# Security patrol robot

**Who needs it**
A security company guards yards, car parks and campuses, and wants a wheeled patrol robot with a raised, steerable camera head. At dry-weather shows it also carries a large screen. The company's own workshop builds 60 a year and repairs them.

**Patrol**
- 48 V supply; 8 hours at 1 m/s on a mean budget of 215 W
- Top speed at least 1.4 m/s
- Works in steady rain; the screen stays dry
- Climbs 1 in 10, and holds there if power fails
- Can be pushed with a flat battery

**Size**
- Passes a gate 800 mm wide and 1.8 m high
- Turns round inside a 1.4 m circle
- At most 120 kg
- Ground clearance at least 45 mm

**View**
- 1.5 kg of cameras, main lenses at least 1.35 m up
- Turns 150° to each side, and 40° up and down
- Keeps its view when power is cut

**People**
- At patrol speed it stops before it touches anyone ahead
- Any slow touch, on any side, stays below 100 N
- Stop functions to ISO 13849-1, performance level d

**Must fit**
- Magnetic guide strip in the ground, read from at most 60 mm
- Our docks: three contacts side by side, 64 mm apart and 78 mm above the ground, on a tongue 150 mm long whose top is at 88 mm
- Our screens: 930 x 574 mm, 8 kg, 24 V, VESA 400 x 400 with M6

**Service**
- One person changes the battery in 15 minutes without lifting the robot

**Cost**
- 15,000 dollars each for parts and work
- 25,000 dollars for all tooling

# The design

**Turning inside 1.4 m**

The turning circle decides the chassis. Steered axles need linkages and room for the wheels to swing. Two driven wheels with castors save two motors, but castors drop into gaps and drag on loose ground. I choose four driven wheels that skid-steer, with 250 mm air tyres as the only springing.

Skidding sets the torque. I plan for 97 kg, or 951 N. With the screen on its right, a right wheel carries about 254 N. The wheelbase is 560 mm and the track 550 mm, so 0.71 of a scrubbing wheel's friction has to come from its drive. On ground with a friction of 1.0 that is 254 x 0.71 x 0.125 m = 23 N m. A 400 W servo of 1.27 N m behind a 25:1 reducer gives about 28 N m after losses. At 3,000 rpm the wheel turns at 120 rpm, which is 1.57 m/s. Reducer and coupling are rated at 45 and 50 N m.

Opposite motors do not fit end to end. A bearing housing reaches 52 mm inward and a motor is 152 mm long, so two sets take 408 mm before any reducer, and the frame is 390 mm wide. Right-angle reducers let the motors stand upright. Each wheel has its own C45 axle in two 6204 bearings, so the reducer carries no wheel load. An Oldham coupling takes up the offset between the shafts.

The frame is welded from 30 mm square steel tube, with 8 mm drive plates on the rails. Bolted aluminium profile would need no coating, but has more joints to work loose under scrubbing wheels. Sawn tube and laser-cut plate need only jigs at 60 a year.

**A battery between the tyres**

The tyres leave 310 mm between them. A 290 mm wide pack with 2 mm runners slides out there to the left, low down, where its 13.6 kg helps stability. A pack loaded from above would mean lifting it past the electronics. Guide pins find a floating socket before the plug enters. The left side panel has to come off first: four screws, then two for the pack.

The pack holds 48 V x 40 Ah = 1,920 Wh. At 90% usable and 215 W it lasts 8.0 hours, with no reserve.

The sealed electronics box stands above the pack on rubber mounts. A fan blows on its floor from outside, so no rain is drawn in. The guide-strip sensors hang at 50 mm, between the strip's reading limit and the ground clearance.

**A tall load on a narrow base**

The lenses have to be high and the gate is narrow. The mast's foot stands at the rear on two cross tubes, one of them in line with the uprights that lead its load down. The mast leans forward by 12°, which brings its top 140 mm toward the middle. It is a 50 x 70 x 3 mm tube in 6061, welded to a 10 mm foot with four M8 bolts.

A level push at the tilt axis lifts one side at 951 N x (275 - 19) mm / 1,513 mm = 161 N, the 19 mm being the screen's pull to the right; the battery's smaller pull to the left is left out. That push bends the mast by 161 N x 1.01 m = 163 N m, or 15 MPa on its 11,000 mm³ section. The robot tips long before the mast yields, as 6061 keeps about 100 MPa beside a weld. That weld's fatigue on rough ground is still to be worked out. I could widen the track, but I keep 45 mm a side at the gate for steering error. An adult can push harder than 161 N, and leaving the screen off does not help. Of the 145 mm that the lenses have to spare, head and screen must come down 135 mm, with the stop buttons moved out from under the screen, and ballast must fill the 23 kg left under the mass limit, at some cost in run time. The robot then tips at (951 N x 256 mm + 226 N x 275 mm) / 1,378 mm = 222 N, so folding outriggers must steady it where it stands at shows; on patrol they would bar the gate, a harder shove still tips it, and a yellow sign on each side of the mast says so. The lowered screen's edge would lie at 656 mm, below the 679 mm tops of the speaker pods. The pods' place and the hood's way out are to be worked out first, then the room for ballast and outriggers.

The screen hangs in an aluminium tube rack, bolted to the mast and footed on the hood above brackets from the frame. Hangers on both sides let it change sides.

**Meeting people**

A safety laser scanner under the nose allows full speed only ahead, and only while its field is free. That field reaches 850 mm before the bumper; I estimate a stop in 540 mm. With someone in the field, in reverse and in turns on the spot, no corner moves faster than 0.10 m/s. Half a turn then takes about 20 seconds, which I accept.

Nose and tail carry foam bumpers on sliding rods with 50 mm of travel. Each stands about 21 mm ahead of the middle range sensor, and 16 mm ahead of the outer sensors' rims. From 0.15 m/s a stop would take an estimated 15 mm, even with plain switches, and leave 1 mm before the outer sensors' rims touch. From 0.10 m/s it takes about 10 mm. The safety-rated sensors on the rods add up to 2 mm for their delay of 20 ms and 2 mm for their longer range, which leaves 2 mm. Each spring has a rate near 0.87 N/mm and 22 mm of preload, so after these 14 mm the pair pushes with 2 x 36 x 0.87 = 63 N. Rubber joints let a bumper swing when one corner is hit. A two-channel controller removes motor torque and brake current. The spring-applied brakes give 1.3 x 25 = 32 N m a wheel. A guarded button frees them from a small battery of its own.

**Aiming the cameras in the rain**

A belt drive would need a brake to keep its view. I use a worm with a lead angle of 3.6°, less than the friction angle of about 5° that I expect from greased steel on bronze. Pan and tilt share gear case, worm, 60-tooth wheel and stepper, so I tool up for one drive. The tilting group weighs about 5 kg and hangs within 20 mm of its axis, so it needs at most 1 N m against 6 N m. A slip ring under the hollow pan spindle keeps the leads from twisting. The show camera's conduit stays outside and slides through a ring on the rack.

Water is led away as well as sealed out. The spindle's bore stands above its platform, and the recess round it drains. An apron behind the head box's slots takes rain out underneath.

**Shells for a small tooling budget**

Injection moulds for panels this large would use up the tooling money. I vacuum-form 3 mm ABS (3.5 mm for the hood). Nose and tail share one shape, and so do the two side panels before routing. Each hood half needs its own tool. With the bumper mould and an extrusion die for the camera housings, that is all the large tooling. Lamp housings and head shells are printed in nylon powder. Plastic shells and an aluminium upper structure also keep the mass down.

**Assembly and service**

The welded frame takes the drives first, then belly pan, electronics, scanner, charging strips and bumpers. Mast, end shells, rack and head follow. Battery, hood halves, rack feet and side panels go on last, because they come off for service. The hood halves lift 8 mm and leave sideways under the rack.

**Check**

Size: the width is 709 mm over door screws and release button, the height 1,617 mm with the head tilted fully, and the turning circle 1,273 mm. All are met. The strip distance is met at 50 mm, and the ground clearance too as long as the loaded tyres give less than 5 mm. If they give more with full ballast, the sensors must hang higher. Mass is met on the 97 kg estimate, but ballast, outriggers and pressure-sensitive edges must share the 23 kg left; I will weigh the first robot.

Patrol: 1.57 m/s meets the speed, though only ahead with a free field. The 215 W and 8 hours close on paper and are to be tested; a cold or aged pack will fall short, and so will a new one that also moves ballast. May the robot then recharge at a dock within its shift, or does the buyer want a larger, heavier pack? A 1 in 10 ramp needs 95 N. The drives give about 900 N and the brakes hold about 1,000 N, so both are met up to the tyres' grip. With all the ballast a scrubbing wheel needs 23 x 120 / 97 = 28 N m, as much as its drive gives. Larger motors or less ballast must be settled first, then turning on the spot is to be tested at that weight. The release button frees the brakes while it is held; the push needed to turn four reducers backward is to be tested. Rain and the sealed box's heat are to be tested. Nothing covers the screen, so it stays dry only if it comes off before rain.

View: the main lenses are at 1,495 mm, pan is 170° to each side and tilt 45° each way, all met. The three cameras weigh about 1.3 kg, within the 1.5 kg. Keeping the view without power is to be tested under vibration.

People: stopping before contact is to be tested. The springs' 63 N leave room under the 100 N limit when a bumper is pushed lengthwise, but the blow of the first contact is to be tested. The limit is missed on the flanks, which are plain skirts that feel nothing, and where a bumper's end swings sideways into someone, since the bumpers slide only lengthwise. Flanks and bumper ends need pressure-sensitive edges that stop the wheels below 100 N, at the cost of some width at the gate. Their thickness, their force in a stop from 0.10 m/s and their leads to the removable panels are to be worked out. Each bumper rod has a single sensor, so it is a type rated for performance level d, which an ordinary inductive switch is not. The stop functions as a whole are to be assessed.

Interfaces: the screen's fixing is met with M6 screws at 400 x 400 mm, and its 60 W with a 24 V converter of 4 A. The charging strips lie at 78 mm on a 64 mm pitch, 132 mm in from the rear bumper's face, and the bumper's underside is at 92 mm. The dock's tongue fits on paper, but with only 4 mm above it, less what the tyres give, so docking is to be tested, and the bumper's lower edge raised if it touches. The battery change is to be timed.

Cost is not costed, so neither the 15,000 dollars each nor the 25,000 for tooling is shown; both need suppliers' prices before release. Shared shells, shared head drives, formed ABS and cut tube serve it. The weakest point remains the tipping push of about 160 N, with the screen or without, and on patrol a lower head and screen with full ballast raise it only to about 220 N. The model that follows doesn't yet have these, nor the moved stop buttons, the outriggers and the pressure-sensitive edges. They hold up its release, as do the buyer's answers on the pack and on the shove that still tips it on patrol: may a wider track take some of the 45 mm a side at the gate?

design.py (build123d, millimetres) builds the pieces and their assembly, and ends with product, the parts list, where each made piece names the folder of its shop programs. Its other words: bodies: what moves as one, the first standing still; joins: how the copies of a body hold; joints: a tree, each at 0 in the pose drawn; stops: copies that meet at the end of a range; couples: gears, screws, belts and cables; rolls: how it runs on the floor; springs: their two ends; cables: drawn only; order: each copy with the way it comes from, and how far; show: about six seconds of the product at work; along: threaded on before the wire is fixed; yearly: how many are made in a year; spec: the ratings, loads, sizes and flows of such a product; drives: what moves each axis; tools: tool points with their payload. Part 1 of 6:

FILE: design.py
"""Wheeled security patrol robot: four skid-steered wheels, a fixed mast, a pan-tilt camera head and a display rack."""

import math
from functools import cache

from build123d import *


# ---------------------------------------------------------------- sizes: body shells
SEAM_Z = 500  # where the hood meets nose, tail and side panels
WAIST_Z = 410  # above it the panels lean in
NOSE_Y, CREASE_X, WING_ANGLE = 588, 144, 26.5  # a flat middle and two swept wings
NOSE_X, JOINT_Y, NOSE_DRAFT = 317, 400, 3  # half width where the side panels begin
NOSE_BOTTOM, NOSE_LIP_Z, NOSE_LEAN, FLANK_LEAN = 228, 236, 23, 20
PANEL_WALL, PANEL_EDGE = 3, 16
PANEL_GAP = 1
SKIRT_X, SKIRT_BOTTOM, SKIRT_LIP_Z, SKIRT_LEAN = 341, 150, 158, 31
DOOR_Y, DOOR_Z, DOOR_SIZE, DOOR_T = 142, 348, (364, 104), 8
DOOR_OPENING, DOOR_SCREWS = (316, 72), (340, 76)
DOOR_NOTCH, DOOR_NOTCH_Y = (54, 4), 79
RELEASE_Y, RELEASE_Z = -70, 375  # the yellow-collared button on the right side
PANEL_WASHER = (5.3, 15, 1.2)
RIVET_NUT_RIM = 0.8
CREST_Z, HOOD_R, HOOD_WALL, HOOD_EDGE = 625, 1950, 3.5, 7  # edges rounded for forming
SHOULDER_X, SHOULDER_R, HOOD_SIDE_LEAN = 222, 60, 12
HOOD_Y, HOOD_END_LEAN = 550, 19
FLOOR_Z, CHANNEL_DRAFT, CHANNEL_R = 512, 3, 3
POCKET_X, POCKET_Y, SLOT_X = 88, -348, 31
POCKET_HOLES, POCKET_HOLE_D = ((-383, 571), (-455, 550)), 3  # y and z, in its side walls
HOOD_SPLIT = 0.2
HOOD_SCREW_X, HOOD_SCREW_Y = 18, -310
HOOD_REAR_SCREW_Y, HOOD_CABLE_Y, HOOD_CABLE_HOLE = 357, 398, 25
HOOD_NOTCHES = ((28, 256, 336), (19, 379, 417))  # half width, from y, to y: round the mast, and under the cable seal
COLLAR_SIZE, COLLAR_Y, COLLAR_GRIP = (88, 104, 15), 292, 0.75  # closed-cell foam round the mast, which the hood presses to 10
HOOD_LIFT = 8  # a half is raised so far off its seats, and then leaves sideways
HOOD_SEAT_W = 25
CHANNEL_END_Y = 536
HOOD_BRACKET_Y, HOOD_BRACKET_W, HOOD_BRACKET_LEG = 370, 60, 65
APRON_SCREW_X, APRON_SCREW_Y = 15, 170
POD_X, POD_Y, POD_SIZE, POD_WALL, POD_SCREW_X = 146, 225, (108, 130, 60), 3, 34
SPEAKER_SIZE = (92, 34, 46)
STOP_BUTTON_X, STOP_BUTTON_Y, KEY_X, RESET_X, KEY_Y, PANEL_HOLE = 185, 440, 80, 130, 470, 22.5
GRILLE_X, GRILLE_Z, GRILLE_H, GRILLE_T, GRILLE_CORNER = 298, 321, 116, 8, 14
BACKING_T = 2
SLAT_PITCH, SLAT_GAP, SLAT_ROWS = 19, 10, 5
SLAT_COLUMNS = ((22, 124), (182, 280))  # from x, to x, each side of the middle
SONAR_XS, SONAR_D = (-146, 0, 146), 24
SONAR_L = 24
GRILLE_SCREW_U, GRILLE_SCREW_ZS = 29, (GRILLE_Z - 40, GRILLE_Z + 40)  # along the wing from its crease
GRILLE_INSERT, GRILLE_INSERT_DEPTH, GRILLE_WASHER = (4, 5, 5), 5.5, (4.3, 9, 0.8)
AIR_WINDOW = (104, 88)  # behind the middle slats
LAMP_X, LAMP_ZS, LAMP_BACK_Y, LAMP_PROUD, LAMP_DEPTH = 162, (409, 494), 455, 8, 31
LAMP_POCKETS = (((42, 12), (98, 12), (102, 82), (48, 82)), ((108, 34), (164, 34), (154, 82), (110, 82)))  # along and up the wing
LED_SPOTS, LED_D, LED_L = ((72, 30), (74, 64.5), (132, 58)), 30, 14
LED_DIP, LED_SINK, LED_STEM = 6, 12.5, 9  # the two inner spots shine straight ahead, dipped; the outer one marks the corner
LAMP_RIM = (2.5, 1.5)  # width and height of the bead round the pane
LAMP_SCREWS = ((31, 30), (120, 18), (154, 18))
PANE_T = 2
PLATE_SIZE, PLATE_UP = (206, 78, 2), 46
BAND_T, BAND_ZS, BOND = 2, (412, 494), 0.1  # the band between the headlamps, and the adhesive under it
CHIN_Y, CHIN_X, CHIN_H = 571, 255, 26
SKIN_GAP = 0.3  # between a formed shell and what lies on it

# ---------------------------------------------------------------- sizes: bumpers and safety scanner; the tail has the same bumper as the nose
BUMPER_Y, BUMPER_X, BUMPER_Z, BUMPER_H, BUMPER_T = 620, 318, 148, 112, 44
BUMPER_DIMPLE, BUMPER_DIMPLE_AT, BUMPER_KNOB, BUMPER_KNOB_AT = (12, 6), (150, 164), (14, 12), (134, 201)  # diameter and length, x and z
BUMPER_TRAVEL, CARRIER_T, CARRIER_H, CARRIER_X = 50, 6, 76, 285
CARRIER_WINDOW, CARRIER_WINDOW_U = (85, 36), 97  # in each wing, so far from the crease
ROD_X, ROD_D, ROD_COLLAR_D = 120, 14, 17
ROD_THREAD = 14
BUFFER_D, BUFFER_H, BUFFER_STUD, BUFFER_SOCKET = 25, 15, 12, 7  # rubber joints: a push on one corner swings the bumper and does not jam its rods
GUIDE_FRONT_Y, GUIDE_L, GUIDE_W, GUIDE_BOLT_DX, GUIDE_BELOW, GUIDE_SENSOR_DZ = -467, 60, 55, 20, 13, 22
SWITCH_D, SWITCH_L, SWITCH_GAP, SWITCH_THREAD, SWITCH_HOLE = 12, 70, 1.2, 16, 12.5  # M12 x 1, set from its tail to half of its sure range
STOP_DISC_D, STOP_DISC_T = 58, 3
SPRING_OD, SPRING_WIRE, SPRING_COILS, SPRING_FREE = 22, 1.8, 13, 110
SCANNER_SIZE, SCANNER_Y, SCANNER_TOP, SCANNER_BODY = (102, 100, 80), -440, 135, 34  # hangs head down under the nose, and looks out below the bumper
SCANNER_HOLES, SCANNER_THREAD, SCANNER_BRACKET_W = (70, 36), 8, 90

# ---------------------------------------------------------------- sizes: frame and what it carries
TUBE, TUBE_WALL, TUBE_R = 30, 1.5, 3
STOUT_WALL, STOUT_TUBES = 2, ("main rail", "mast tube", "cross bar")  # the tubes that thick plates are welded or bolted to
RAIL_X, RAIL_Z, END_TUBE_Y, MID_TUBE_Y, UPRIGHT_Y = 180, 195, 455, 200, 355
FRAME_SLEEVE, RACK_SLEEVE = (9, 12), (7, 10)  # keep bolts from crushing the tubes
END_SCREW_X = 30  # for the scanner's bracket at the nose, and the charging bracket at the tail
THIN_SHEET, SHEET, THICK_SHEET = 1.5, 2, 3  # bent on a radius of one thickness
MAST_PLATE_T = 10
FRAME_TOP = FLOOR_Z - HOOD_WALL - 2 * MAST_PLATE_T  # leaves room under the hood for the mast's weld and bolts
FRAME_X = RAIL_X + TUBE / 2
CROSS_L = 2 * RAIL_X - TUBE
UPRIGHT_L = FRAME_TOP - TUBE - (RAIL_Z + TUBE / 2)
UPRIGHT_Z = RAIL_Z + TUBE / 2 + UPRIGHT_L / 2
BRACKET_Z, BRACKET_H, BRACKET_PITCH, PANEL_SCREW_Y = 330, 120, 90, 356
BRACKET_WINDOW = (105, 70)
STAY_H, STAY_FLANGE = 104, 44
BELLY_Z, BELLY_Y, BELLY_FLANGE_Y, BELLY_SCREW_Y, BELLY_HOLE = 68, 150, 184, 168, 25
BATTERY_SIZE, BATTERY_FACE_T, BATTERY_SCREW_Y = (320, 290, 106), 3, 100  # a drawer that leaves to the left, between the tyres
BATTERY_RUNNER = (2, 20)  # height and width of the plastic runner on each side, which leaves 1 of play in the tunnel
SOCKET_SIZE, SOCKET_Y, SOCKET_Z, BATTERY_PLUG, PLUG_LEAD_IN = (55, 90, 40), 56, 105, (20, 50, 24), 1.5
GUIDE_PIN, GUIDE_PIN_DY = (8, 32, 2, 10), 36  # diameter, length, tip and taper: they find the socket from 4 off, before the plug enters
SOCKET_MOUNT, SOCKET_MOUNT_PITCH = (15, 15, 5, 10, 7), (50, 22)  # the socket floats on four rubber mounts
ISOLATOR_SIZE, ISOLATOR_Y = (44, 60, 50), -46  # its knob is reached under the right skirt, between the tyres
TRACK_SENSOR, TRACK_SENSOR_Z, STUD_X, STUD_Z, STUD_L = (160, 24, 26), 50, 60, 90, 12  # follows a magnetic strip in the ground
EBOX_SIZE, MOUNT_X, MOUNT_D, MOUNT_H, MOUNT_STUD, MOUNT_THREAD = (320, 436, 96), 130, 15, 30, 10, 8
EBOX_Z = RAIL_Z + TUBE / 2 + MOUNT_H
SUPPLY_SEAL_AT, SUPPLY_HOLE, SUPPLY_D, GROMMET_HOLE = (-140, SOCKET_Y), 20, 10, 40
BRANCH_FUSE_Y, EBOX_BREATHER_X, EBOX_FITTING_Z = 110, 90, 52
FAN_SIZE, FAN_AT, FAN_HOLES, FAN_STANDOFF = (120, 120, 25), (50, 0), 105, (4, 7.1, 16, 13)  # under the floor that the warm units are screwed to
ENTRY_SIZE, ENTRY_Z = (96, 40), 58  # the openings for the cable seals
PORTS = {  # in the front (-1) and the rear (1) seal: x, height over its middle and diameter of each cable
    -1: {"right brake": (-40, 12, 4), "right motor": (-8, 12, 8), "left motor": (8, 12, 8), "left brake": (40, 12, 4),
         "release feed": (-38, 0, 4), "scanner": (-22, 0, 5), "right bumper": (-10, 0, 3), "left bumper": (10, 0, 3),
         "release": (-30, -12, 4), "right lamp": (-15, -12, 3), "sonars": (0, -12, 4), "left lamp": (15, -12, 3), "track": (27, -12, 4), "fan": (38, -12, 3)},
    1: {"right brake": (-40, 12, 4), "right speaker": (-22, 12, 3), "right motor": (-8, 12, 8), "left motor": (8, 12, 8), "left speaker": (22, 12, 3), "left brake": (40, 12, 4),
        "right bumper": (-40, 0, 3), "antenna": (-31, 0, 3), "right stop": (-22, 0, 5), "head supply": (-13, 0, 5), "head bus": (-4.5, 0, 4), "zoom": (4.5, 0, 4), "thermal": (13, 0, 4),
        "left stop": (22, 0, 5), "reset": (31, 0, 3), "left bumper": (40, 0, 3),
        "right lamp": (-38, -12, 3), "rack supply": (-27, -12, 5), "video": (-18, -12, 5), "encoder": (-9, -12, 4), "sonars": (0, -12, 4), "key feed": (9, -12, 5), "key return": (18, -12, 5),
        "track": (27, -12, 4), "left lamp": (38, -12, 3)},
}
HOOD_PORTS = {"rack supply": (-5, 3), "encoder": (5, 3), "video": (0, -5)}
LID_LIP, LID_END_LIP, LID_SCREW_DROP, LID_SCREW_INSET = 24, 10, 15, 40
LID_PLAY, LID_GAP = 1.5, 2  # round the tray, for four bends and two coats; and over its rim
LID_GASKET = (10, 3)  # width, and thickness before the rim presses it to the gap
COVER_BUSH, COVER_FLANGE, COVER_HOLE = (4.3, 6, 3), (10, 0.8), 7  # the screws of lids and head cover clamp a bush on the wall behind, and draw no sheet across the play
UNITS = {  # bought units in the electronics box: size, then x, y and turn of each copy
    "Motor driver": ((140, 84, 36), ((0, -150, 0), (0, 150, 0))),
    "Computer": ((146, 108, 48), ((66, -38, 0),)),
    "Converter 24 V": ((72, 60, 30), ((104, 62, 0),)),
    "Converter 12 V": ((72, 60, 30), ((4, 62, 0),)),
    "Contactor": ((44, 36, 52), ((-72, 62, 90),)),
    "Fuse holder": ((50, 22, 24), ((-110, 10, 0),)),
    "Safety controller": ((70, 56, 44), ((-120, -146, 90),)),
    "Precharge resistor": ((50, 20, 16), ((-100, 146, 90),)),
    "Release battery": ((70, 56, 40), ((120, -146, 90),)),
    "Brake relay": ((44, 30, 30), ((-135, 158, 90),)),
    "Ethernet switch": ((56, 50, 24), ((120, 138, 90),)),
}
UNIT_EAR = 6  # from a unit's side to its screw
IO_BOARD_AT, BOARD_SIZE, BOARD_HOLES, STANDOFF_H = (-92, -56), (110, 84, 1.6), (100, 74), 10
IO_PLUGS = {  # where the sockets stand on the board
    **{name: (15 * k - 38, 33) for k, name in enumerate(("head", "rear sonars", "right tail lamp", "left tail lamp", "rear track", "safety"))},
    **{name: (15 * k - 38, -33) for k, name in enumerate(("drivers", "front sonars", "right headlamp", "left headlamp", "front track", "fan"))},
    "supply": (-47, 14),
    "computer": (-47, -14),
}
STRIP_SIZE, STRIP_PITCH, STRIP_SCREW_X, STRIP_Z = (56, 14, 4), 64, 18, 78  # three charging strips side by side; the dock's tongue reaches them under the rear bumper
CHARGE_BLOCK, CHARGE_SCREW_X, CHARGE_RISE, CHARGE_BRACKET_W, CHARGE_BRACKET_T = (196, 42, 10), 45, 22, 110, 4
STRIP_SLEEVE, TERMINAL_T, TERMINAL_DX, TERMINAL_L = (4.3, 7), 0.8, 9, 12  # the screws clamp metal on metal, through brass sleeves

# ---------------------------------------------------------------- sizes: wheel drives, z runs outward from the frame's side
TYRE_D, TYRE_W, RIM_D, WHEELBASE, TRACK = 250, 80, 152, 560, 550
AXLE_Z = TYRE_D / 2
DRIVE_PLATE_T, DRIVE_PLATE_W = 8, 104
HOUSING_D, HOUSING_L, BARREL_D, BARREL_L, HOUSING_BORE, HOUSING_PCD, HOUSING_WEB = 86, 52, 60, 72, 41, 75, 4
WHEEL_BEARING, WHEEL_BEARING_ZS = (20, 47, 14), (20, 48)  # 6204
WHEEL_SEAL = (26, 47, 7)
DRIVE_FLANGE, DRIVE_SPIGOT, DRIVE_PCD, DRIVE_SHAFT = 60, 50, 70, 14  # the usual face of 60 mm motors and reducers
REDUCER_RATIO, MOTOR_AXIS_Z, MOTOR_FACE_UP, MOTOR_L = 25, -122, 62, 152
REDUCER_SHAFT_L = 28
MOTOR_FLANGE_T, MOTOR_PLUG_Z = 8, 122
AXLE_END_Z, AXLE_STEP_Z, HUB_Z, HUB_L, AXLE_TIP_Z = -11, 15, 74, 31, 128
HUB_D, HUB_BOSS_D, HUB_FLANGE_ZS, HUB_PCD, WHEEL_DISC_T = 88, 40, (85, 97), 68, 4
HUB_WASHER = (13, 35, 5)  # DIN 6340
COUPLING_D, COUPLING_L, COUPLING_HUB_L = 38, 62, 25.5
COUPLING_SCREW_Z = 10
DRIVE_KEY, HUB_KEY, HEAD_KEY = (5, 5, 22, 3), (6, 6, 22, 3.5), (8, 7, 16, 4)  # DIN 6885: width, height, length, depth in the shaft

# ---------------------------------------------------------------- sizes: mast, rack and display
MAST_W, MAST_DEPTH, MAST_WALL, MAST_R, MAST_LEAN = 50, 70, 3, 5, 12
MAST_FOOT_Y, MAST_TOP_Z = 298, 1158  # its axis on the foot plate
MAST_FOOT_Z = FRAME_TOP + MAST_PLATE_T
MAST_FOOT, MAST_BOLTS, MAST_CABLE_HOLE = 140, 110, 30
MAST_BOLT_Y = UPRIGHT_Y - MAST_BOLTS / 2
MAST_PLATE_YS, MAST_SCREW_X, MAST_SCREW_YS = (50, 198), 15, (62, 100)
MAST_SIGN, MAST_SIGN_Z = (110, 50, 1), 700  # one on each side, between hood and rack
POST_X, POST_Y, RACK_UPRIGHT_Y, RACK_TOP, POST_BOTTOM = 152, -120, 190, 1294, 637
FRONT_BAR, REAR_BAR = (108, 1135), (283, 837)  # y and z of the cross bars
TAB_SIZE, TAB_HOLE = (48, 26, 8), 35
TAB_SHIM = (22, 22, 1)  # chosen to fill what welding and coating leave between tab and mast
CONDUIT_D, CONDUIT_RING, CONDUIT_RING_Y = 9, (20, 28), -26
VESA, DISPLAY_Z = 400, 1078  # VESA 400 x 400, M6
DISPLAY_Y = (POST_Y + RACK_UPRIGHT_Y) / 2
DISPLAY_SIZE, DISPLAY_X, DISPLAY_BACK_X = (930, 574, 40), -260, -192
SCREEN_BEZEL, SCREEN_T = 20, 3
DISPLAY_BEVEL, DISPLAY_SCREW_INSET, DISPLAY_SCREW_PITCH = 18, 11, 174
HANGER_H, HANGER_DZ, HANGER_LEG = 54, 187, 44
FOOT_D, FOOT_FORK, FOOT_TOP, FOOT_BOLT_Z, PAD_T = 116, (36, 38.4), 658, 648, 2
FOOT_CHEEK, FOOT_ADJUST, FOOT_WASHER = 4, 3, (6.4, 12, 1.6)  # slots under the washers let the foot down on the hood, 3 either way
CONVERTER_SIZE, CONVERTER_Z, CONVERTER_SOCKET = (28, 60, 62), 1074, (14, 6, 14)  # socket: diameter, depth, height over its middle
CASING_SIZE, CASING_HOLE_AT = (360, 232, 110), (108, 4)
CASING_DRAIN_X, CASING_DRAIN_D = 166, 6
DISPLAY_SUPPLY_SIZE, DISPLAY_SUPPLY_X, RACK_CONVERTER_SIZE, RACK_CONVERTER_X = (110, 74, 32), -50, (60, 44, 24), 90

# ---------------------------------------------------------------- sizes: pan-tilt head
BOX_W, BOX_DEPTH, BOX_TOP, BOX_WALL, BOX_R = 178, 196, 1342, 2, 9
BOX_Z = MAST_TOP_Z + MAST_PLATE_T
BOX_FLOOR_T, PILLAR_D, PILLAR_X, PILLAR_INSET = 5, 12, 72, 21
DECK_PLAY = COVER_BUSH[2] - BOX_WALL  # between the cover and what it goes over
DECK_Z = BOX_TOP - BOX_WALL - 3
BOX_SCREW_X, BOX_SCREW_Z = 43, 1291
VENT_X, VENT_L, VENT_ZS, BREATHER_Z = 44, 42, (1191, 1204), 1189
HEAD_BOARD_Y = 64
HEAD_PLUGS = {"supply": (0, 33), "bus": (0, -33), "pan motor": (-28, 33), "pan home": (28, 33), "tilt motor": (-28, -33), "tilt home": (28, -33)}
JUNCTION_SIZE, JUNCTION_AT = (40, 24, 20), (52, 140)
PAN_Y, PAN_BASE_D, PAN_SEAM_Z, TILT_Z = 84, 158, 1400, 1513
PAN_POSE, PAN_RANGE, TILT_RANGE = -90, 170, 45
PAN_BOSS_D, PAN_WALL, PAN_RECESS_D, PAN_RECESS, PAN_STOP_R = 92, 4, 132, 6, 58
PLATFORM_D, PLATFORM_T, PLATFORM_GROOVE = 139, 8, (134, 2.5, 3)  # groove: diameter, from z, width
PLATFORM_Z = PAN_SEAM_Z + 2
SPINDLE_FLANGE_D, SPINDLE_FLANGE_T, SPINDLE_PCD = 54, 6, 42
SPINDLE_PILOT_D, SPINDLE_PILOT_H = 20, 16  # stands above the platform, so that no water runs down its bore
HEAD_BEARING, WORM_BEARING, PAN_SEAL = (25, 37, 7), (8, 22, 7), (28, 42, 7)  # 6805, 608
HEAD_SHAFT_BORE, HEAD_SHOULDER_D = 13, 33
SLIP_RING, SLIP_FLANGE, SLIP_SCREW_X = (32, 44), (66, 36, 2), 27  # hangs on two standoffs under the pan spindle
SLIP_NECK, SLIP_SLEEVE, SLIP_THREAD = (10, 15), (9.5, 13.5, 10), 6  # a rubber sleeve, stretched on its neck and squeezed in the spindle's bore, turns its rotor
MODULE, WHEEL_TEETH, WORM_PITCH_D, BACKLASH = 1, 60, 16, 0.1  # the backlash comes off the wheel alone: 0.19 degrees, which 0.14 of error in the centres would close
WORM_LEAD = math.pi * MODULE
LEAD_ANGLE = math.degrees(math.atan(MODULE / WORM_PITCH_D))
WHEEL_PITCH_D = MODULE * WHEEL_TEETH / math.cos(math.radians(LEAD_ANGLE))
WORM_CENTRES = (WHEEL_PITCH_D + WORM_PITCH_D) / 2
WORM_HALF, WORM_NECK_D, WORM_SHOULDER, WORM_TIP = 12, 12, 17, 31.5
WORM_SHIM = (16, 21.9, 0.3)  # DIN 988, chosen to leave the worm no end play
WORM_MOUTH_D, WORM_MOUTH_X, KNOCK_OUT_D = 26, 27, 17
GEAR_FACE, GEAR_HUB_D, GEAR_HUB_TOP, GEAR_SCREW_Z = 10, 40, 17, 12
GEAR_NOSE_D, GEAR_NEST_D, GEAR_NEST_Z = 29, 40.6, -13  # the wheel stands on its bearing, centred in a nest until its shaft comes
CASE_HALF, CASE_POCKET_D, CASE_FLOOR, CASE_SPIGOT = 22, 66, -8, 4
CASE_MOTOR_X, CASE_BACK_Y, CASE_FRONT_Y = 46, 59, -41
CASE_OUTLINE = ((CASE_MOTOR_X, CASE_BACK_Y), (-31, CASE_BACK_Y), (-42, 26), (-42, -24), (-27, CASE_FRONT_Y), (27, CASE_FRONT_Y), (CASE_MOTOR_X, -10))
CASE_SCREWS = ((34, 18), (-34, 18), (-27, -27.5), (27, -27.5))
STEPPER_W, STEPPER_L, STEPPER_HOLES, STEPPER_PILOT_D, STEPPER_SHAFT, STEPPER_THREAD = 42, 48, 31, 22, (5, 20), 4.5  # NEMA 17
MOTOR_PLATE_T, MOTOR_PLATE_REACH, MOTOR_PLATE_SPIGOT, MOTOR_PLATE_SCREWS = 6, 36, 3, ((30, 14), (30, -14))
COUPLER_D, COUPLER_XS, COUPLER_SCREW_XS = 16, (26, 49), (29.5, 41)  # turns clear of the lugs of the worm's circlip
SENSOR_L, HOME_SENSOR_R = 26, 24.5  # M8 x 1, 1 mm from its flag
TILT_STOP_R, TILT_STOP_Z, TILT_STOP_ANGLE, TILT_PIN_L = 24, 41, 60, 20  # the pins meet 3 degrees beyond the tilt's range
PAN_GEAR_Z = DECK_Z - THICK_SHEET - CASE_HALF
PAN_BEARING_Z = PAN_SEAM_Z - PAN_RECESS - PAN_SEAL[2] - 1 - HEAD_BEARING[2]
CHEEK_T, CHEEK_W, CHEEK_SCREW_X = 14, 84, 28  # the upright that carries the tilt drive
CHEEK_WINDOW, CHEEK_THREAD = (60, 34), 14  # x, diameter
TILT_SHAFT_HALF, TILT_CABLE_Z, TILT_CABLE_HOLE = 73, -34, 11
TILT_HUB_Z, TILT_HUB_L, TILT_HUB_D, TILT_FLANGE_D, TILT_FLANGE_T, TILT_PCD = 54, 22, 40, 62, 5, 51
TILT_HUB_SCREW_Z, TILT_HUB_LIP_D = 7, 21
NECK_D, NECK_WALL, NECK_HALF, NECK_TOP, NECK_CORNER = 146, 3, 48, 1564, 34
NECK_SLOPE_ZS, NECK_SCREW_X, NECK_SCREW_ZS = (1416, 1458), 64.5, (1446, 1520)
NECK_SCREW_SEAT, NECK_SEAM = 7, 0.5  # half the gap that the gasket fills
CAN_W, CAN_ZS, CAN_XS, CAN_WALLS, CAN_RADII = 88, (-60, 40), (-86, 86), (5, 3), (22, 10)  # the camera housings
CAN_PORTS, CAN_PORT_D = ((36, -52), (-36, -52), (33, 29), (-33, 29)), 10
CAN_THREAD = 12
CAN_Y = TILT_HUB_Z + TILT_HUB_L + CAN_W / 2
CAP_T, GASKET_T, GASKET_SQUEEZED, WINDOW_D, WINDOW_Z = 8, 1.2, 1, 50, -18
BLOCK_SIZE, BLOCK_SCREW_XS = (112, 54, 70), (-36, 36)  # the camera blocks
BLOCK_SOCKET = (3, 10, 6)  # on the rear face, on the tilt axis's level
SHADE_L, SHADE_T, SHADE_TOP, SHADE_HALF, SHADE_R, SHADE_SKIRT, SHADE_SCREW_DX = 200, 1.5, 45, 48, 34, -48, 55
BOXCAM_SIZE, BOXCAM_GAP, LENS_D, LENS_L = (132, 58, 56), 9, 44, 70
ARM_T, BOXCAM_SCREW_XS = 4, (-32, -8)
BOXCAM_TERMINALS, LENS_LOCK = (5, 16, 9), (3, 11, 28)  # on its rear face; diameter, length and place of the lens's locking pin

FIT = 0.03  # what a shaft or spigot lacks to slip into its seat
LEAD_IN = 0.5
PITCH = {3: 0.5, 4: 0.7, 5: 0.8, 6: 1, 8: 1.25, 12: 1.75}
PRESS, SEAT_OVER = 0.02, 0.005  # what a bearing's seat lacks in a housing (N7), and has over on a shaft (k5)
CLINCH_HOLE, RIVET_NUT_HOLE = {3: 4.2, 4: 5.4, 5: 6.4}, {4: 6, 5: 7, 6: 9}
CLEAR = {3: 3.4, 4: 4.5, 5: 5.5, 6: 6.6, 8: 9}
X, Y, Z = Vector(1, 0, 0), Vector(0, 1, 0), Vector(0, 0, 1)
UP = (Align.CENTER, Align.CENTER, Align.MIN)
SIDES = (1, -1)


# ---------------------------------------------------------------- features
def sin(angle):
    return math.sin(math.radians(angle))


def cos(angle):
    return math.cos(math.radians(angle))


def tan(angle):
    return math.tan(math.radians(angle))


def at(origin, z=Z, x=None):
    """The place whose z axis points along z."""
    return Plane(origin, x_dir=x, z_dir=z).location


def ring_of(diameter, start=45):
    """Four points on a bolt circle."""
    return [(diameter / 2 * cos(start + 90 * k), diameter / 2 * sin(start + 90 * k)) for k in range(4)]


def grid_of(width, length):
    """The four corners of a centred hole pattern."""
    return [(i * width / 2, j * length / 2) for j in SIDES for i in SIDES]


def boss(places, d, length, mode=Mode.ADD):
    """A cylinder along z of each place."""
    with Locations(*places):
        Cylinder(d / 2, length, align=UP, mode=mode)


def drill(points, along, d, depth):
    boss([at(p, along) for p in points], d, depth, Mode.SUBTRACT)


def tap_blind(points, along, d, depth):
    """A thread of that depth, with the tap drill three pitches deeper."""
    drill(points, along, d - PITCH[d], depth + 3 * PITCH[d])
    drill(points, along, d, depth)


def block(xs, ys, zs, mode=Mode.ADD):
    with Locations((sum(xs) / 2, sum(ys) / 2, sum(zs) / 2)):
        Box(*(abs(b - a) for a, b in (xs, ys, zs)), mode=mode)


def outline(points, radius=0):
    """A polygon with rounded corners, as a sketch on XY."""
    with BuildSketch() as sketch:
        with BuildLine():
            Polyline(*points, close=True)
        make_face()
        if radius:
            fillet(sketch.vertices(), radius)
    return sketch.sketch


def prism(sketch, plane, length, mode=Mode.ADD):
    extrude(plane * sketch, length, dir=plane.z_dir, mode=mode)


def rounded_box(plane, size, radius, mode=Mode.ADD):
    """A slab standing on the plane, with rounded corners."""
    a, b = size[0] / 2, size[1] / 2
    prism(outline([(-a, -b), (a, -b), (a, b), (-a, b)], radius), plane, size[2], mode)


def slot_sketch(length, width):
    with BuildSketch() as sketch:
        SlotOverall(length, width)
    return sketch.sketch


def turn(profile, mode=Mode.ADD):
    """Revolves a profile of (diameter, z) about the z axis."""
    revolve(Plane.XZ * outline([(d / 2, z) for d, z in profile]), Axis.Z, mode=mode)


def steps(*runs, bore=False):
    """The outside (or bore) of a turned piece from runs of (diameter, from z, to z); the ends and steps get a lead-in."""
    points, way = [], 1 if bore else -1
    for k, (d, z0, z1) in enumerate(runs):
        stands_out = [not 0 <= j < len(runs) or way * (runs[j][0] - d) > 4 * LEAD_IN for j in (k - 1, k + 1)]
        points += [(d + 2 * way * LEAD_IN, z0), (d, z0 + LEAD_IN)] if stands_out[0] else [(d, z0)]
        points += [(d, z1 - LEAD_IN), (d + 2 * way * LEAD_IN, z1)] if stands_out[1] else [(d, z1)]
    return points


def turn_between(outside, bore=None, mode=Mode.ADD):
    turn(outside + (bore or [(0, outside[0][1]), (0, outside[-1][1])])[::-1], mode)


def ring(inner, outer, z0, z1, mode=Mode.ADD):
    turn([(inner, z0), (outer, z0), (outer, z1), (inner, z1)], mode)


def keyseat(shaft_d, key, z):
    """A round-ended keyseat on the +x side of a shaft."""
    prism(slot_sketch(key[2], key[0]), Plane((shaft_d / 2 - key[3], 0, z), x_dir=Z, z_dir=X), key[1], Mode.SUBTRACT)


def keyway_top(shaft_d, key):
    return shaft_d / 2 + key[1] - key[3] + 0.3


def keyway(shaft_d, key, zs):
    """A broached keyway on the +x side of a bore."""
    block((0, keyway_top(shaft_d, key)), (-key[0] / 2, key[0] / 2), zs, Mode.SUBTRACT)


def strip(points, t, radius=None):
    """The section of a bent sheet: one face runs through the points, and the metal lies to their left."""
    radius = radius or t
    path = [Vector(p) for p in points]
    lefts = [Z.cross(b - a).normalized() for a, b in zip(path, path[1:])]
    pairs = list(zip([lefts[0], *lefts], [*lefts, lefts[-1]]))
    other = [p + (a + b) * (t / (1 + a.dot(b))) for p, (a, b) in zip(path, pairs)]
    with BuildSketch() as sketch:
        add(outline(path + other[::-1]))
        for p, q, (a, b) in list(zip(path, other, pairs))[1:-1]:
            inner, outer = (q, p) if a.cross(b).Z > 0 else (p, q)
            for corner, r in ((outer, radius + t), (inner, radius)):
                fillet(sketch.vertices().sort_by_distance(corner)[0], r)
    return sketch.sketch


def flange(a, b, height, t):
    """Turns up a flange on the edge from a to b of a plate on XY; the plate lies to the edge's left."""
    a, b = Vector(a), Vector(b)
    along = (b - a).normalized()
    prism(strip([(-1, 0), (2 * t, 0), (2 * t, height)], t), Plane(b, x_dir=along.cross(Z), z_dir=-along), (b - a).length)


def pan_of(width, length, heights, t):
    """A tray of these outside sizes; heights of the flanges at -y, +x, +y and -x."""
    a, b = width / 2 - 2 * t * bool(heights[1]), length / 2 - 2 * t * bool(heights[0])
    corners = [(-a, -b), (a, -b), (a, b), (-a, b)]
    prism(outline(corners), Plane.XY, t)
    for p, q, height in zip(corners, corners[1:] + corners[:1], heights):
        if height:
            flange(p, q, height, t)


def square_tube(length, width=TUBE, depth=TUBE, wall=TUBE_WALL, radius=TUBE_R):
    """A tube along x, centred."""
    plane = Plane.YZ.offset(-length / 2)
    rounded_box(plane, (width, depth, length), radius)
    rounded_box(plane, (width - 2 * wall, depth - 2 * wall, length), radius - wall, Mode.SUBTRACT)


def tube_holes(wall, xs, face, d, through=False):
    """Holes in one face of a tube, or right through it."""
    drill([X * x + face * TUBE / 2 for x in xs], -face, d, TUBE if through else wall)


def facet(point, heading, lean=0):
    """A plane whose outward normal is turned from -y toward +x by heading, and raised by lean."""
    return Plane(point, x_dir=(cos(heading), sin(heading), 0), z_dir=(sin(heading) * cos(lean), -cos(heading) * cos(lean), sin(lean)))


def prow(y, z, lean=0):
    """The flat middle and the two wings of a front that stands at -y at that height."""
    return [facet((side * CREASE_X, -y, z), side * WING_ANGLE, lean) for side in (0, 1, -1)]


def trim(planes, inset=0):
    for plane in planes:
        split(bisect_by=plane.offset(-inset), keep=Keep.BOTTOM)


def faceted(planes, radius, grown=0):
    """The convex body behind these planes with all edges rounded, its skin moved out by grown."""
    with BuildPart() as body:
        Box(4000, 4000, 4000)
        trim(planes, radius)
        offset(amount=radius + grown, kind=Kind.ARC)
    return body.part


def mirrored(part):
    with BuildPart() as other:
        add(part.mirror(Plane.YZ))
    return other.part


# ---------------------------------------------------------------- body shells
CROWN_AXIS = Axis((0, 0, CREST_Z - HOOD_R), X)
LAMP_PLANE = prow(NOSE_Y, WAIST_Z, NOSE_LEAN)[1]
WING_PLANE = prow(NOSE_Y, 0)[1]
PANEL_TOP = SEAM_Z - PANEL_GAP
HOOD_TOOL_Z = SEAM_Z - 15


def on_hood(x, y):
    """The place on the hood's crown above x, y, with z along its normal."""
    slope = math.degrees(math.asin(y / HOOD_R))
    return Pos(x, y, CREST_Z - HOOD_R * (1 - cos(slope))) * Rot(-slope, 0, 0)


def on_wing(side, u, z, out=0):
    """A place on the nose's left (1) or right (-1) wing, u along it from the crease, with z pointing outward."""
    plane = prow(NOSE_Y, 0)[side]
    return Plane(plane.from_local_coords((side * u, z, out)), x_dir=plane.x_dir, z_dir=plane.z_dir).location


@cache
def hood_body(inset=0):
    """A crown with round shoulders, cut by the end facets and the channel; it runs on below the seam, as its forming tool does."""
    top, drop, edge = CREST_Z - inset, 200, HOOD_EDGE - inset
    knee = SHOULDER_X + (SHOULDER_R - inset) * tan(45 - HOOD_SIDE_LEAN / 2)
    hem = knee + drop * tan(HOOD_SIDE_LEAN)
    with BuildSketch(Plane.XZ) as section:
        Polygon((-hem, top - drop), (hem, top - drop), (knee, top), (-knee, top), align=None)
        fillet(section.vertices().group_by(Axis.Y)[-1], SHOULDER_R - inset)
    wide, narrow, step = POCKET_X + inset, SLOT_X + inset, POCKET_Y + inset
    half = [(wide, -NOSE_Y), (wide, step), (narrow, step), (narrow, NOSE_Y)]  # the channel runs out at the rear
    with BuildPart() as channel:
        extrude(Plane.XY.offset(FLOOR_Z - inset) * outline(half + [(-x, y) for x, y in half[::-1]]), CREST_Z - SEAM_Z, dir=Z, taper=-CHANNEL_DRAFT)
        corners = [e for e in channel.edges() if abs(e.tangent_at(0).Z) > 0.9 and abs(e.center().Y) < HOOD_Y]
        hollow = [e for e in corners if abs(e.center().X) > POCKET_X]
        fillet([e for e in corners if e not in hollow], edge + 1)
        fillet([channel.edges().sort_by_distance(e.center())[0] for e in hollow], CHANNEL_R + 1 + inset)
        fillet(channel.edges().group_by(Axis.Z)[0].filter_by(lambda e: abs(e.center().Y) < HOOD_Y), CHANNEL_R + inset)
    front = prow(HOOD_Y, SEAM_Z, HOOD_END_LEAN)
    ends = front + [Plane(Rot(0, 0, 180) * p.location) for p in front]
    with BuildPart() as body:
        revolve(section.sketch.rotate(CROWN_AXIS, -20), CROWN_AXIS, 40)
        split(bisect_by=Plane.XY.offset(HOOD_TOOL_Z))
        trim(ends, inset)
        lying_on = lambda e: sum(abs(p.to_local_coords(e.position_at(0.5)).Z + inset) < 1e-3 for p in ends)
        fillet([e for e in body.edges() if lying_on(e) == 2], 30 - inset)
        rim = lambda e: any(abs(p.to_local_coords(e.position_at(0.5)).Z + inset) < 1e-3 for p in ends) and min(v.Z for v in e.vertices()) > SEAM_Z
        fillet([e for e in body.edges() if rim(e)], edge + 1)
        add(channel.part, mode=Mode.SUBTRACT)
        fillet(body.edges(Select.NEW), edge)
    return body.part


HOOD_SCREWS = [(side * HOOD_SCREW_X, y, FLOOR_Z) for y in (HOOD_SCREW_Y, HOOD_REAR_SCREW_Y) for side in SIDES]
APRON_SCREWS = [(side * APRON_SCREW_X, APRON_SCREW_Y, FLOOR_Z) for side in SIDES]
PODS = [on_hood(side * POD_X, POD_Y) for side in SIDES]
STOP_BUTTONS = [on_hood(side * STOP_BUTTON_X, STOP_BUTTON_Y) for side in SIDES]
KEY_SWITCH_AT, RESET_AT, ANTENNA_AT = on_hood(KEY_X, KEY_Y), on_hood(RESET_X, KEY_Y), on_hood(-KEY_X, KEY_Y)
HOOD_HOLES = [  # place, diameter
    *[(pod * Pos(side * POD_SCREW_X, 0), CLEAR[4]) for pod in PODS for side in SIDES],
    *[(pod, 12) for pod in PODS],
    *[(place, PANEL_HOLE) for place in (*STOP_BUTTONS, KEY_SWITCH_AT, RESET_AT, ANTENNA_AT)],
    *[(Pos(point), CLEAR[6]) for point in HOOD_SCREWS],  # wide, so that the plastic can grow
    *[(Pos(point), RIVET_NUT_HOLE[4]) for point in APRON_SCREWS],
    *[(at((side * (POCKET_X + (z - FLOOR_Z) * tan(CHANNEL_DRAFT)), y, z), X * -side), POCKET_HOLE_D) for y, z in POCKET_HOLES for side in SIDES],
]


def hood_notches():
    return [outline([(-half, y0), (half, y0), (half, y1), (-half, y1)], 3.5) for half, y0, y1 in HOOD_NOTCHES]


def hood_holes(side):
    return [(place, d) for place, d in HOOD_HOLES if side * place.position.X > 0]


def hood_half(side):
    """The left (1) or right (-1) half; with the rack's foot off, it lifts and leaves sideways from under the rack."""
    with BuildPart() as hood:
        add(hood_body())
        add(hood_body(HOOD_WALL), mode=Mode.SUBTRACT)
        block((side * HOOD_SPLIT, side * SKIRT_X), (-NOSE_Y, NOSE_Y), (SEAM_Z, CREST_Z + 1), Mode.INTERSECT)
        for notch in hood_notches():
            prism(notch, Plane.XY.offset(SEAM_Z), 20, Mode.SUBTRACT)
        for place, d in hood_holes(side):
            boss([place * Pos(0, 0, -2 * HOOD_WALL)], d, 3 * HOOD_WALL, Mode.SUBTRACT)
    return hood.part


def make_left_hood():
    return hood_half(1)


def make_right_hood():
    return hood_half(-1)


def make_channel_floor():
    """Bedded on butyl tape over the hood's seam, it ties the halves together and spreads the screws' load."""
    wide, narrow, step, end = POCKET_X - CHANNEL_R - 1, SLOT_X - CHANNEL_R - 1, POCKET_Y - CHANNEL_R - 1, HOOD_NOTCHES[0][1]
    half = [(wide, -CHANNEL_END_Y), (wide, step), (narrow, step), (narrow, end)]
    with BuildPart() as floor:
        prism(outline(half + [(-x, y) for x, y in half[::-1]], CHANNEL_R), Plane.XY, SHEET)
        drill([(x, y) for x, y, _ in HOOD_SCREWS[:2]], Z, CLEAR[5], SHEET)
        drill([(x, y) for x, y, _ in APRON_SCREWS], Z, CLEAR[4], SHEET)
    return floor.part


def make_mast_apron():
    """The channel's floor behind the mast, with the hole for the rack's cables."""
    half, start = SLOT_X - CHANNEL_R - 1, HOOD_NOTCHES[0][2]
    with BuildPart() as apron:
        prism(outline([(-half, start), (half, start), (half, CHANNEL_END_Y), (-half, CHANNEL_END_Y)], CHANNEL_R), Plane.XY, SHEET)
        drill([(x, y) for x, y, _ in HOOD_SCREWS[2:]], Z, CLEAR[5], SHEET)
        drill([(0, HOOD_CABLE_Y)], Z, HOOD_CABLE_HOLE, SHEET)
    return apron.part


def make_mast_collar():
    """One of two halves, bonded on the mast's foot. It hugs the leaning mast and shuts the hood's notch, so that the channel drains at its two ends."""
    height = COLLAR_SIZE[2]
    opening = (MAST_W - 2 * COLLAR_GRIP, MAST_DEPTH / cos(MAST_LEAN) - height * tan(MAST_LEAN), height)
    with BuildPart() as collar:
        rounded_box(Plane((0, 0, -height / 2)), COLLAR_SIZE, 6)
        rounded_box(Plane((0, MAST_FOOT_Y - height / 2 * tan(MAST_LEAN) - COLLAR_Y, -height / 2)), opening, MAST_R, Mode.SUBTRACT)
        split(bisect_by=Plane.YZ)
    return collar.part


def under_hood(side, y):
    """Where a bracket is bonded under the crown, above a top rail's outer face; x points outward."""
    sag = (HOOD_BRACKET_W / 2) ** 2 / (2 * HOOD_R)
    return on_hood(side * FRAME_X, y) * Pos(0, 0, -HOOD_WALL - sag) * Rot(0, 0, 90 - 90 * side)


def bracket_drop(y):
    """From a bracket's top down to its screw."""
    top = under_hood(1, y)
    return (top.position.Z - FRAME_TOP + TUBE / 2) / top.z_axis.direction.Z


def bracket_screw(side, y):
    """Its place on the rail's face."""
    return at((under_hood(side, y) * Pos(0, 0, -bracket_drop(y))).position, X * side)


HOOD_BRACKET_YS = (-HOOD_BRACKET_Y, POST_Y, HOOD_BRACKET_Y)


def hood_prop(y):
    drop = bracket_drop(y)
    with BuildPart() as bracket:
        prism(strip([(THICK_SHEET, -drop - 12), (THICK_SHEET, 0), (-HOOD_BRACKET_LEG, 0)], THICK_SHEET), Plane.XZ.offset(-HOOD_BRACKET_W / 2), HOOD_BRACKET_W)
        fillet(bracket.edges().filter_by(Axis.X).group_by(Axis.Z)[0], 20)
        drill([(0, 0, -drop)], X, CLEAR[6], THICK_SHEET)
    return bracket.part


def make_hood_bracket():
    return hood_prop(HOOD_BRACKET_Y)


def make_foot_bracket():
    """Carries the hood under a foot of the rack."""
    return hood_prop(POST_Y)


def flank(side, z, lean=0):
    return facet((side * NOSE_X, -JOINT_Y, z), side * (90 - NOSE_DRAFT), lean)


@cache
def nose_body(grown=0):
    """Runs on past the trimmed edges, as its forming tool does."""
    # The tail is the same shape as the nose
    planes = [p for z, lean in ((NOSE_LIP_Z, -45), (0, 0)) for p in (*prow(NOSE_Y, z, lean), flank(1, z, lean), flank(-1, z, lean))]
    planes += [*prow(NOSE_Y, WAIST_Z, NOSE_LEAN), flank(1, WAIST_Z, FLANK_LEAN), flank(-1, WAIST_Z, FLANK_LEAN)]
    planes += [facet((0, -NOSE_Y, SEAM_Z + 20), 0, 84), facet((0, -NOSE_Y, NOSE_BOTTOM - 16), 0, -84), facet((0, -JOINT_Y + 30, 0), 180)]
    return faceted(planes, PANEL_EDGE, grown)


def lamp_tub(grown):
    """The outline of a lamp's tub, round both of its pockets."""
    (a, b, _, d), (e, f, g, _) = LAMP_POCKETS
    with BuildSketch() as sketch:
        add(outline([a, b, (b[0] + 1.5, e[1]), f, g, d]))
        offset(amount=grown, kind=Kind.INTERSECTION)
    return sketch.sketch


def nose_openings():
    """What is routed out of the nose, as seen from the front: x across, y up."""
    corners = [LAMP_PLANE.from_local_coords(tuple(e.position_at(0))) for e in lamp_tub(6).wire().order_edges()]
    shapes = []
    for side in SIDES:
        shapes.append(outline([(side * p.X, p.Z) for p in corners], 3.5))
        shapes.append(air_window(side))
    for x in SONAR_XS:
        with BuildSketch() as hole:
            with Locations((x, GRILLE_Z)):
                Circle(SONAR_D / 2 + 1)
        shapes.append(hole.sketch)
    return shapes


def on_lamp(side, u, v, out=0):
    """A place on the leaning face behind the left (1) or right (-1) lamp."""
    plane = prow(NOSE_Y, WAIST_Z, NOSE_LEAN)[side]
    return plane.location * Pos(side * u, v, out)


NOSE_HOLES = [  # place, diameter
    *[(on_wing(side, GRILLE_SCREW_U, z), CLEAR[5]) for side in SIDES for z in GRILLE_SCREW_ZS],
    *[(on_lamp(side, u, v), CLEAR[3]) for side in SIDES for u, v in LAMP_SCREWS],
]


def make_end_shell():
    with BuildPart() as shell:
        add(nose_body())
        add(nose_body(-PANEL_WALL), mode=Mode.SUBTRACT)
        block((-SKIRT_X, SKIRT_X), (-BUMPER_Y, -JOINT_Y - PANEL_GAP), (NOSE_BOTTOM, PANEL_TOP), Mode.INTERSECT)
        for opening in nose_openings():
            prism(opening, Plane.XZ.offset(LAMP_BACK_Y), 200, Mode.SUBTRACT)
        for place, d in NOSE_HOLES:
            boss([place * Pos(0, 0, -2 * PANEL_WALL)], d, 3 * PANEL_WALL, Mode.SUBTRACT)
    return shell.part

@cache
def skirt_body(grown=0):
    """The left side panel: it flares out from nose and tail to cover the wheels."""
    planes = [facet((SKIRT_X, 0, z), 90, lean) for z, lean in ((SKIRT_LIP_Z, -45), (0, 0), (WAIST_Z, SKIRT_LEAN))]
    for end in SIDES:
        heading = 90 + end * 45
        rake = math.degrees(math.atan(tan(FLANK_LEAN) * cos(45)))
        planes += [facet((NOSE_X, end * JOINT_Y, WAIST_Z), heading, lean) for lean in (0, rake)]
    planes += [facet((SKIRT_X, 0, SEAM_Z + 20), 90, 80), facet((SKIRT_X, 0, SKIRT_BOTTOM - 20), 90, -80), facet((240, 0, 0), 270)]
    return faceted(planes, PANEL_EDGE, grown)


PANEL_SCREWS = [(y, BRACKET_Z + z) for y, z in grid_of(2 * PANEL_SCREW_Y, BRACKET_PITCH)]
DOOR_NUTS = [(DOOR_Y + y, DOOR_Z + z) for y, z in grid_of(*DOOR_SCREWS)]


def door_opening():
    a, b = (v / 2 for v in DOOR_OPENING)
    return outline([(DOOR_Y + i * a, DOOR_Z + j * b) for i, j in ((-1, -1), (1, -1), (1, 1), (-1, 1))], 10)


@cache
def make_left_panel():
    with BuildPart() as panel:
        add(skirt_body())
        add(skirt_body(-PANEL_WALL), mode=Mode.SUBTRACT)
        block((270, SKIRT_X + 1), (-JOINT_Y, JOINT_Y), (SKIRT_BOTTOM, PANEL_TOP), Mode.INTERSECT)
        prism(door_opening(), Plane.YZ.offset(SKIRT_X - 10), 20, Mode.SUBTRACT)
        drill([(SKIRT_X, y, z) for y, z in PANEL_SCREWS], -X, CLEAR[6], 2 * PANEL_WALL)
        drill([(SKIRT_X, y, z) for y, z in DOOR_NUTS], -X, RIVET_NUT_HOLE[5], 2 * PANEL_WALL)
    return panel.part


RELEASE_AT = at((-SKIRT_X, RELEASE_Y, RELEASE_Z), -X)


def make_right_panel():
    with BuildPart() as panel:
        add(mirrored(make_left_panel()))
        drill([RELEASE_AT.position], X, PANEL_HOLE, 2 * PANEL_WALL)
    return panel.part


def make_side_door():
    """A finger notch in each long edge, so that one door serves both sides."""
    with BuildPart() as door:
        rounded_box(Plane.XY, (*DOOR_SIZE, DOOR_T), 10)
        drill(grid_of(*DOOR_SCREWS), Z, CLEAR[5], DOOR_T)
        for side in SIDES:
            rounded_box(Plane((DOOR_NOTCH_Y - DOOR_Y, side * DOOR_SIZE[1] / 2)), (DOOR_NOTCH[0], 2 * DOOR_NOTCH[1], DOOR_T), 2, Mode.SUBTRACT)
    return door.part


GRILLE_BACK = SKIN_GAP + BACKING_T
GRILLE_OUT = GRILLE_BACK + GRILLE_T
SONARS = [(x, -NOSE_Y - GRILLE_OUT + 1.5 * bool(x), GRILLE_Z) for x in SONAR_XS]
GRILLE_SCREWS = [on_wing(side, GRILLE_SCREW_U, z) for side in SIDES for z in GRILLE_SCREW_ZS]


def nose_strip(out, t):
    """A sheet bent to lie round the nose, its face so far out."""
    crease = Vector(CREASE_X + out * tan(WING_ANGLE / 2), -NOSE_Y - out)
    tip = WING_PLANE.from_local_coords(((GRILLE_X - CREASE_X - GRILLE_OUT * sin(WING_ANGLE)) / cos(WING_ANGLE), 0, out))
    with BuildPart() as sheet:
        prism(strip([(-tip.X, tip.Y), (-crease.X, crease.Y), crease, tip], t, PANEL_EDGE + out - t), Plane.XY.offset(GRILLE_Z - GRILLE_H / 2), GRILLE_H)
        fillet([e for e in sheet.edges() if abs(e.length - t) < 0.01 and abs(e.center().X) > SLAT_COLUMNS[1][1]], GRILLE_CORNER)
    return sheet.part


def grille_blank():
    with BuildPart() as blank:
        add(nose_strip(GRILLE_OUT, GRILLE_T))
        (a, b), (c, d) = SLAT_COLUMNS
        for side in SIDES:
            for z in [GRILLE_Z + (k - (SLAT_ROWS - 1) / 2) * SLAT_PITCH for k in range(SLAT_ROWS)]:
                prism(Pos(side * (a + b) / 2, z) * slot_sketch(b - a, SLAT_GAP), Plane.XZ.offset(NOSE_Y), GRILLE_OUT, Mode.SUBTRACT)
                prism(slot_sketch((d - c) / cos(WING_ANGLE), SLAT_GAP), Plane(on_wing(side, ((c + d) / 2 - CREASE_X) / cos(WING_ANGLE), z)), GRILLE_OUT, Mode.SUBTRACT)
    return blank.part


def make_grille():
    with BuildPart() as grille:
        add(grille_blank())
        drill([(x, -NOSE_Y - GRILLE_OUT, GRILLE_Z) for x in SONAR_XS], Y, SONAR_D, 30)
        boss(GRILLE_SCREWS, GRILLE_INSERT[1], GRILLE_BACK + GRILLE_INSERT_DEPTH, Mode.SUBTRACT)  # for M4 inserts
    return grille.part


def air_window(side):
    return Pos(side * sum(SLAT_COLUMNS[0]) / 2, GRILLE_Z) * outline([(x / 2 * AIR_WINDOW[0], z / 2 * AIR_WINDOW[1]) for x, z in ((-1, -1), (1, -1), (1, 1), (-1, 1))], 6)


def backing_blank():
    with BuildPart() as blank:
        add(nose_strip(GRILLE_BACK, BACKING_T))
        for side in SIDES:
            prism(air_window(side), Plane.XZ.offset(NOSE_Y), GRILLE_OUT, Mode.SUBTRACT)
        boss(GRILLE_SCREWS, CLEAR[5], GRILLE_OUT, Mode.SUBTRACT)
    return blank.part


def make_grille_backing():
    """Keeps the outer slats dark."""
    with BuildPart() as backing:
        add(backing_blank())
        drill([(x, -NOSE_Y - GRILLE_OUT, GRILLE_Z) for x in SONAR_XS], Y, SONAR_D + 1, 30)
    return backing.part


def pane_outline(grown=0):
    return lamp_tub(2.5 + grown)


def led_seat(side, n):
    """The place of the n-th spot's back in the left (1) or right (-1) lamp, with z along its beam."""
    lens = on_lamp(side, *LED_SPOTS[n], LAMP_PROUD - LED_SINK)
    beam = Vector(0, -cos(LED_DIP), -sin(LED_DIP)) if n < 2 else lens.z_axis.direction
    return at(lens.position - beam * LED_L, beam)


@cache
def make_left_lamp():
    """A bezel that wraps the corner, with a tub and a seat for each of three LED spots."""
    floor, seats = LAMP_PROUD - LAMP_DEPTH, [led_seat(1, n) for n in range(len(LED_SPOTS))]
    with BuildPart() as wedges:
        boss([seat * Pos(0, 0, -LAMP_DEPTH) for seat in seats], LED_D - 8, LAMP_DEPTH)
        prism(lamp_tub(1), LAMP_PLANE.offset(floor - 1), LAMP_DEPTH, Mode.INTERSECT)
    with BuildPart() as lamp:
        with Locations((0, -7, 0)):
            add(nose_body(2.5))
        block((LAMP_X, SKIRT_X), (-BUMPER_Y - 20, -LAMP_BACK_Y), LAMP_ZS, Mode.INTERSECT)
        trim([LAMP_PLANE], -LAMP_PROUD)
        prism(pane_outline(0.3 + LAMP_RIM[0]), LAMP_PLANE.offset(1), LAMP_PROUD + LAMP_RIM[1] - 1)
        add(nose_body(SKIN_GAP), mode=Mode.SUBTRACT)
        prism(lamp_tub(2), LAMP_PLANE.offset(floor - 3), 3 - floor + 2)
        for pocket in LAMP_POCKETS:
            prism(outline(pocket, 4), LAMP_PLANE.offset(floor), LAMP_DEPTH + 1, Mode.SUBTRACT)
        add(wedges.part)
        prism(pane_outline(0.3), LAMP_PLANE.offset(LAMP_PROUD - PANE_T), PANE_T + LAMP_RIM[1], Mode.SUBTRACT)
        boss([seat * Pos(0, 0, -LAMP_DEPTH) for seat in seats], 8, LAMP_DEPTH, Mode.SUBTRACT)
        boss([on_lamp(1, u, v) for u, v in LAMP_SCREWS], 2.3, LAMP_PROUD - 1, Mode.SUBTRACT)
    return lamp.part


def make_right_lamp():
    return mirrored(make_left_lamp())


def make_lamp_pane():
    with BuildPart() as pane:
        prism(pane_outline(), Plane.XY.offset(-PANE_T / 2), PANE_T)
    return pane.part


def make_nose_band():
    """Joins the two headlamps, and carries the plate."""
    with BuildPart() as band:
        add(nose_body(BOND + BAND_T))
        add(nose_body(BOND), mode=Mode.SUBTRACT)
        block((SKIN_GAP - LAMP_X, LAMP_X - SKIN_GAP), (-BUMPER_Y, -LAMP_BACK_Y), BAND_ZS, Mode.INTERSECT)
    return band.part


def make_nose_plate():
    with BuildPart() as plate:
        rounded_box(Plane.XY, PLATE_SIZE, 2)
    return plate.part


def pod_body(inset):
    width, length, height = POD_SIZE
    planes = [facet((0, -length / 2, 0), 0, -6), facet((0, length / 2, 0), 180, 35), facet((0, -length / 2, height), 180, 86), facet((0, 0, -60), 0, -90)]
    planes += [facet((side * width / 2, 0, 0), side * 92, 3) for side in SIDES]
    planes[0] = facet((0, -length / 2 - 20, 0), 0)
    return faceted(planes, 20, -inset)
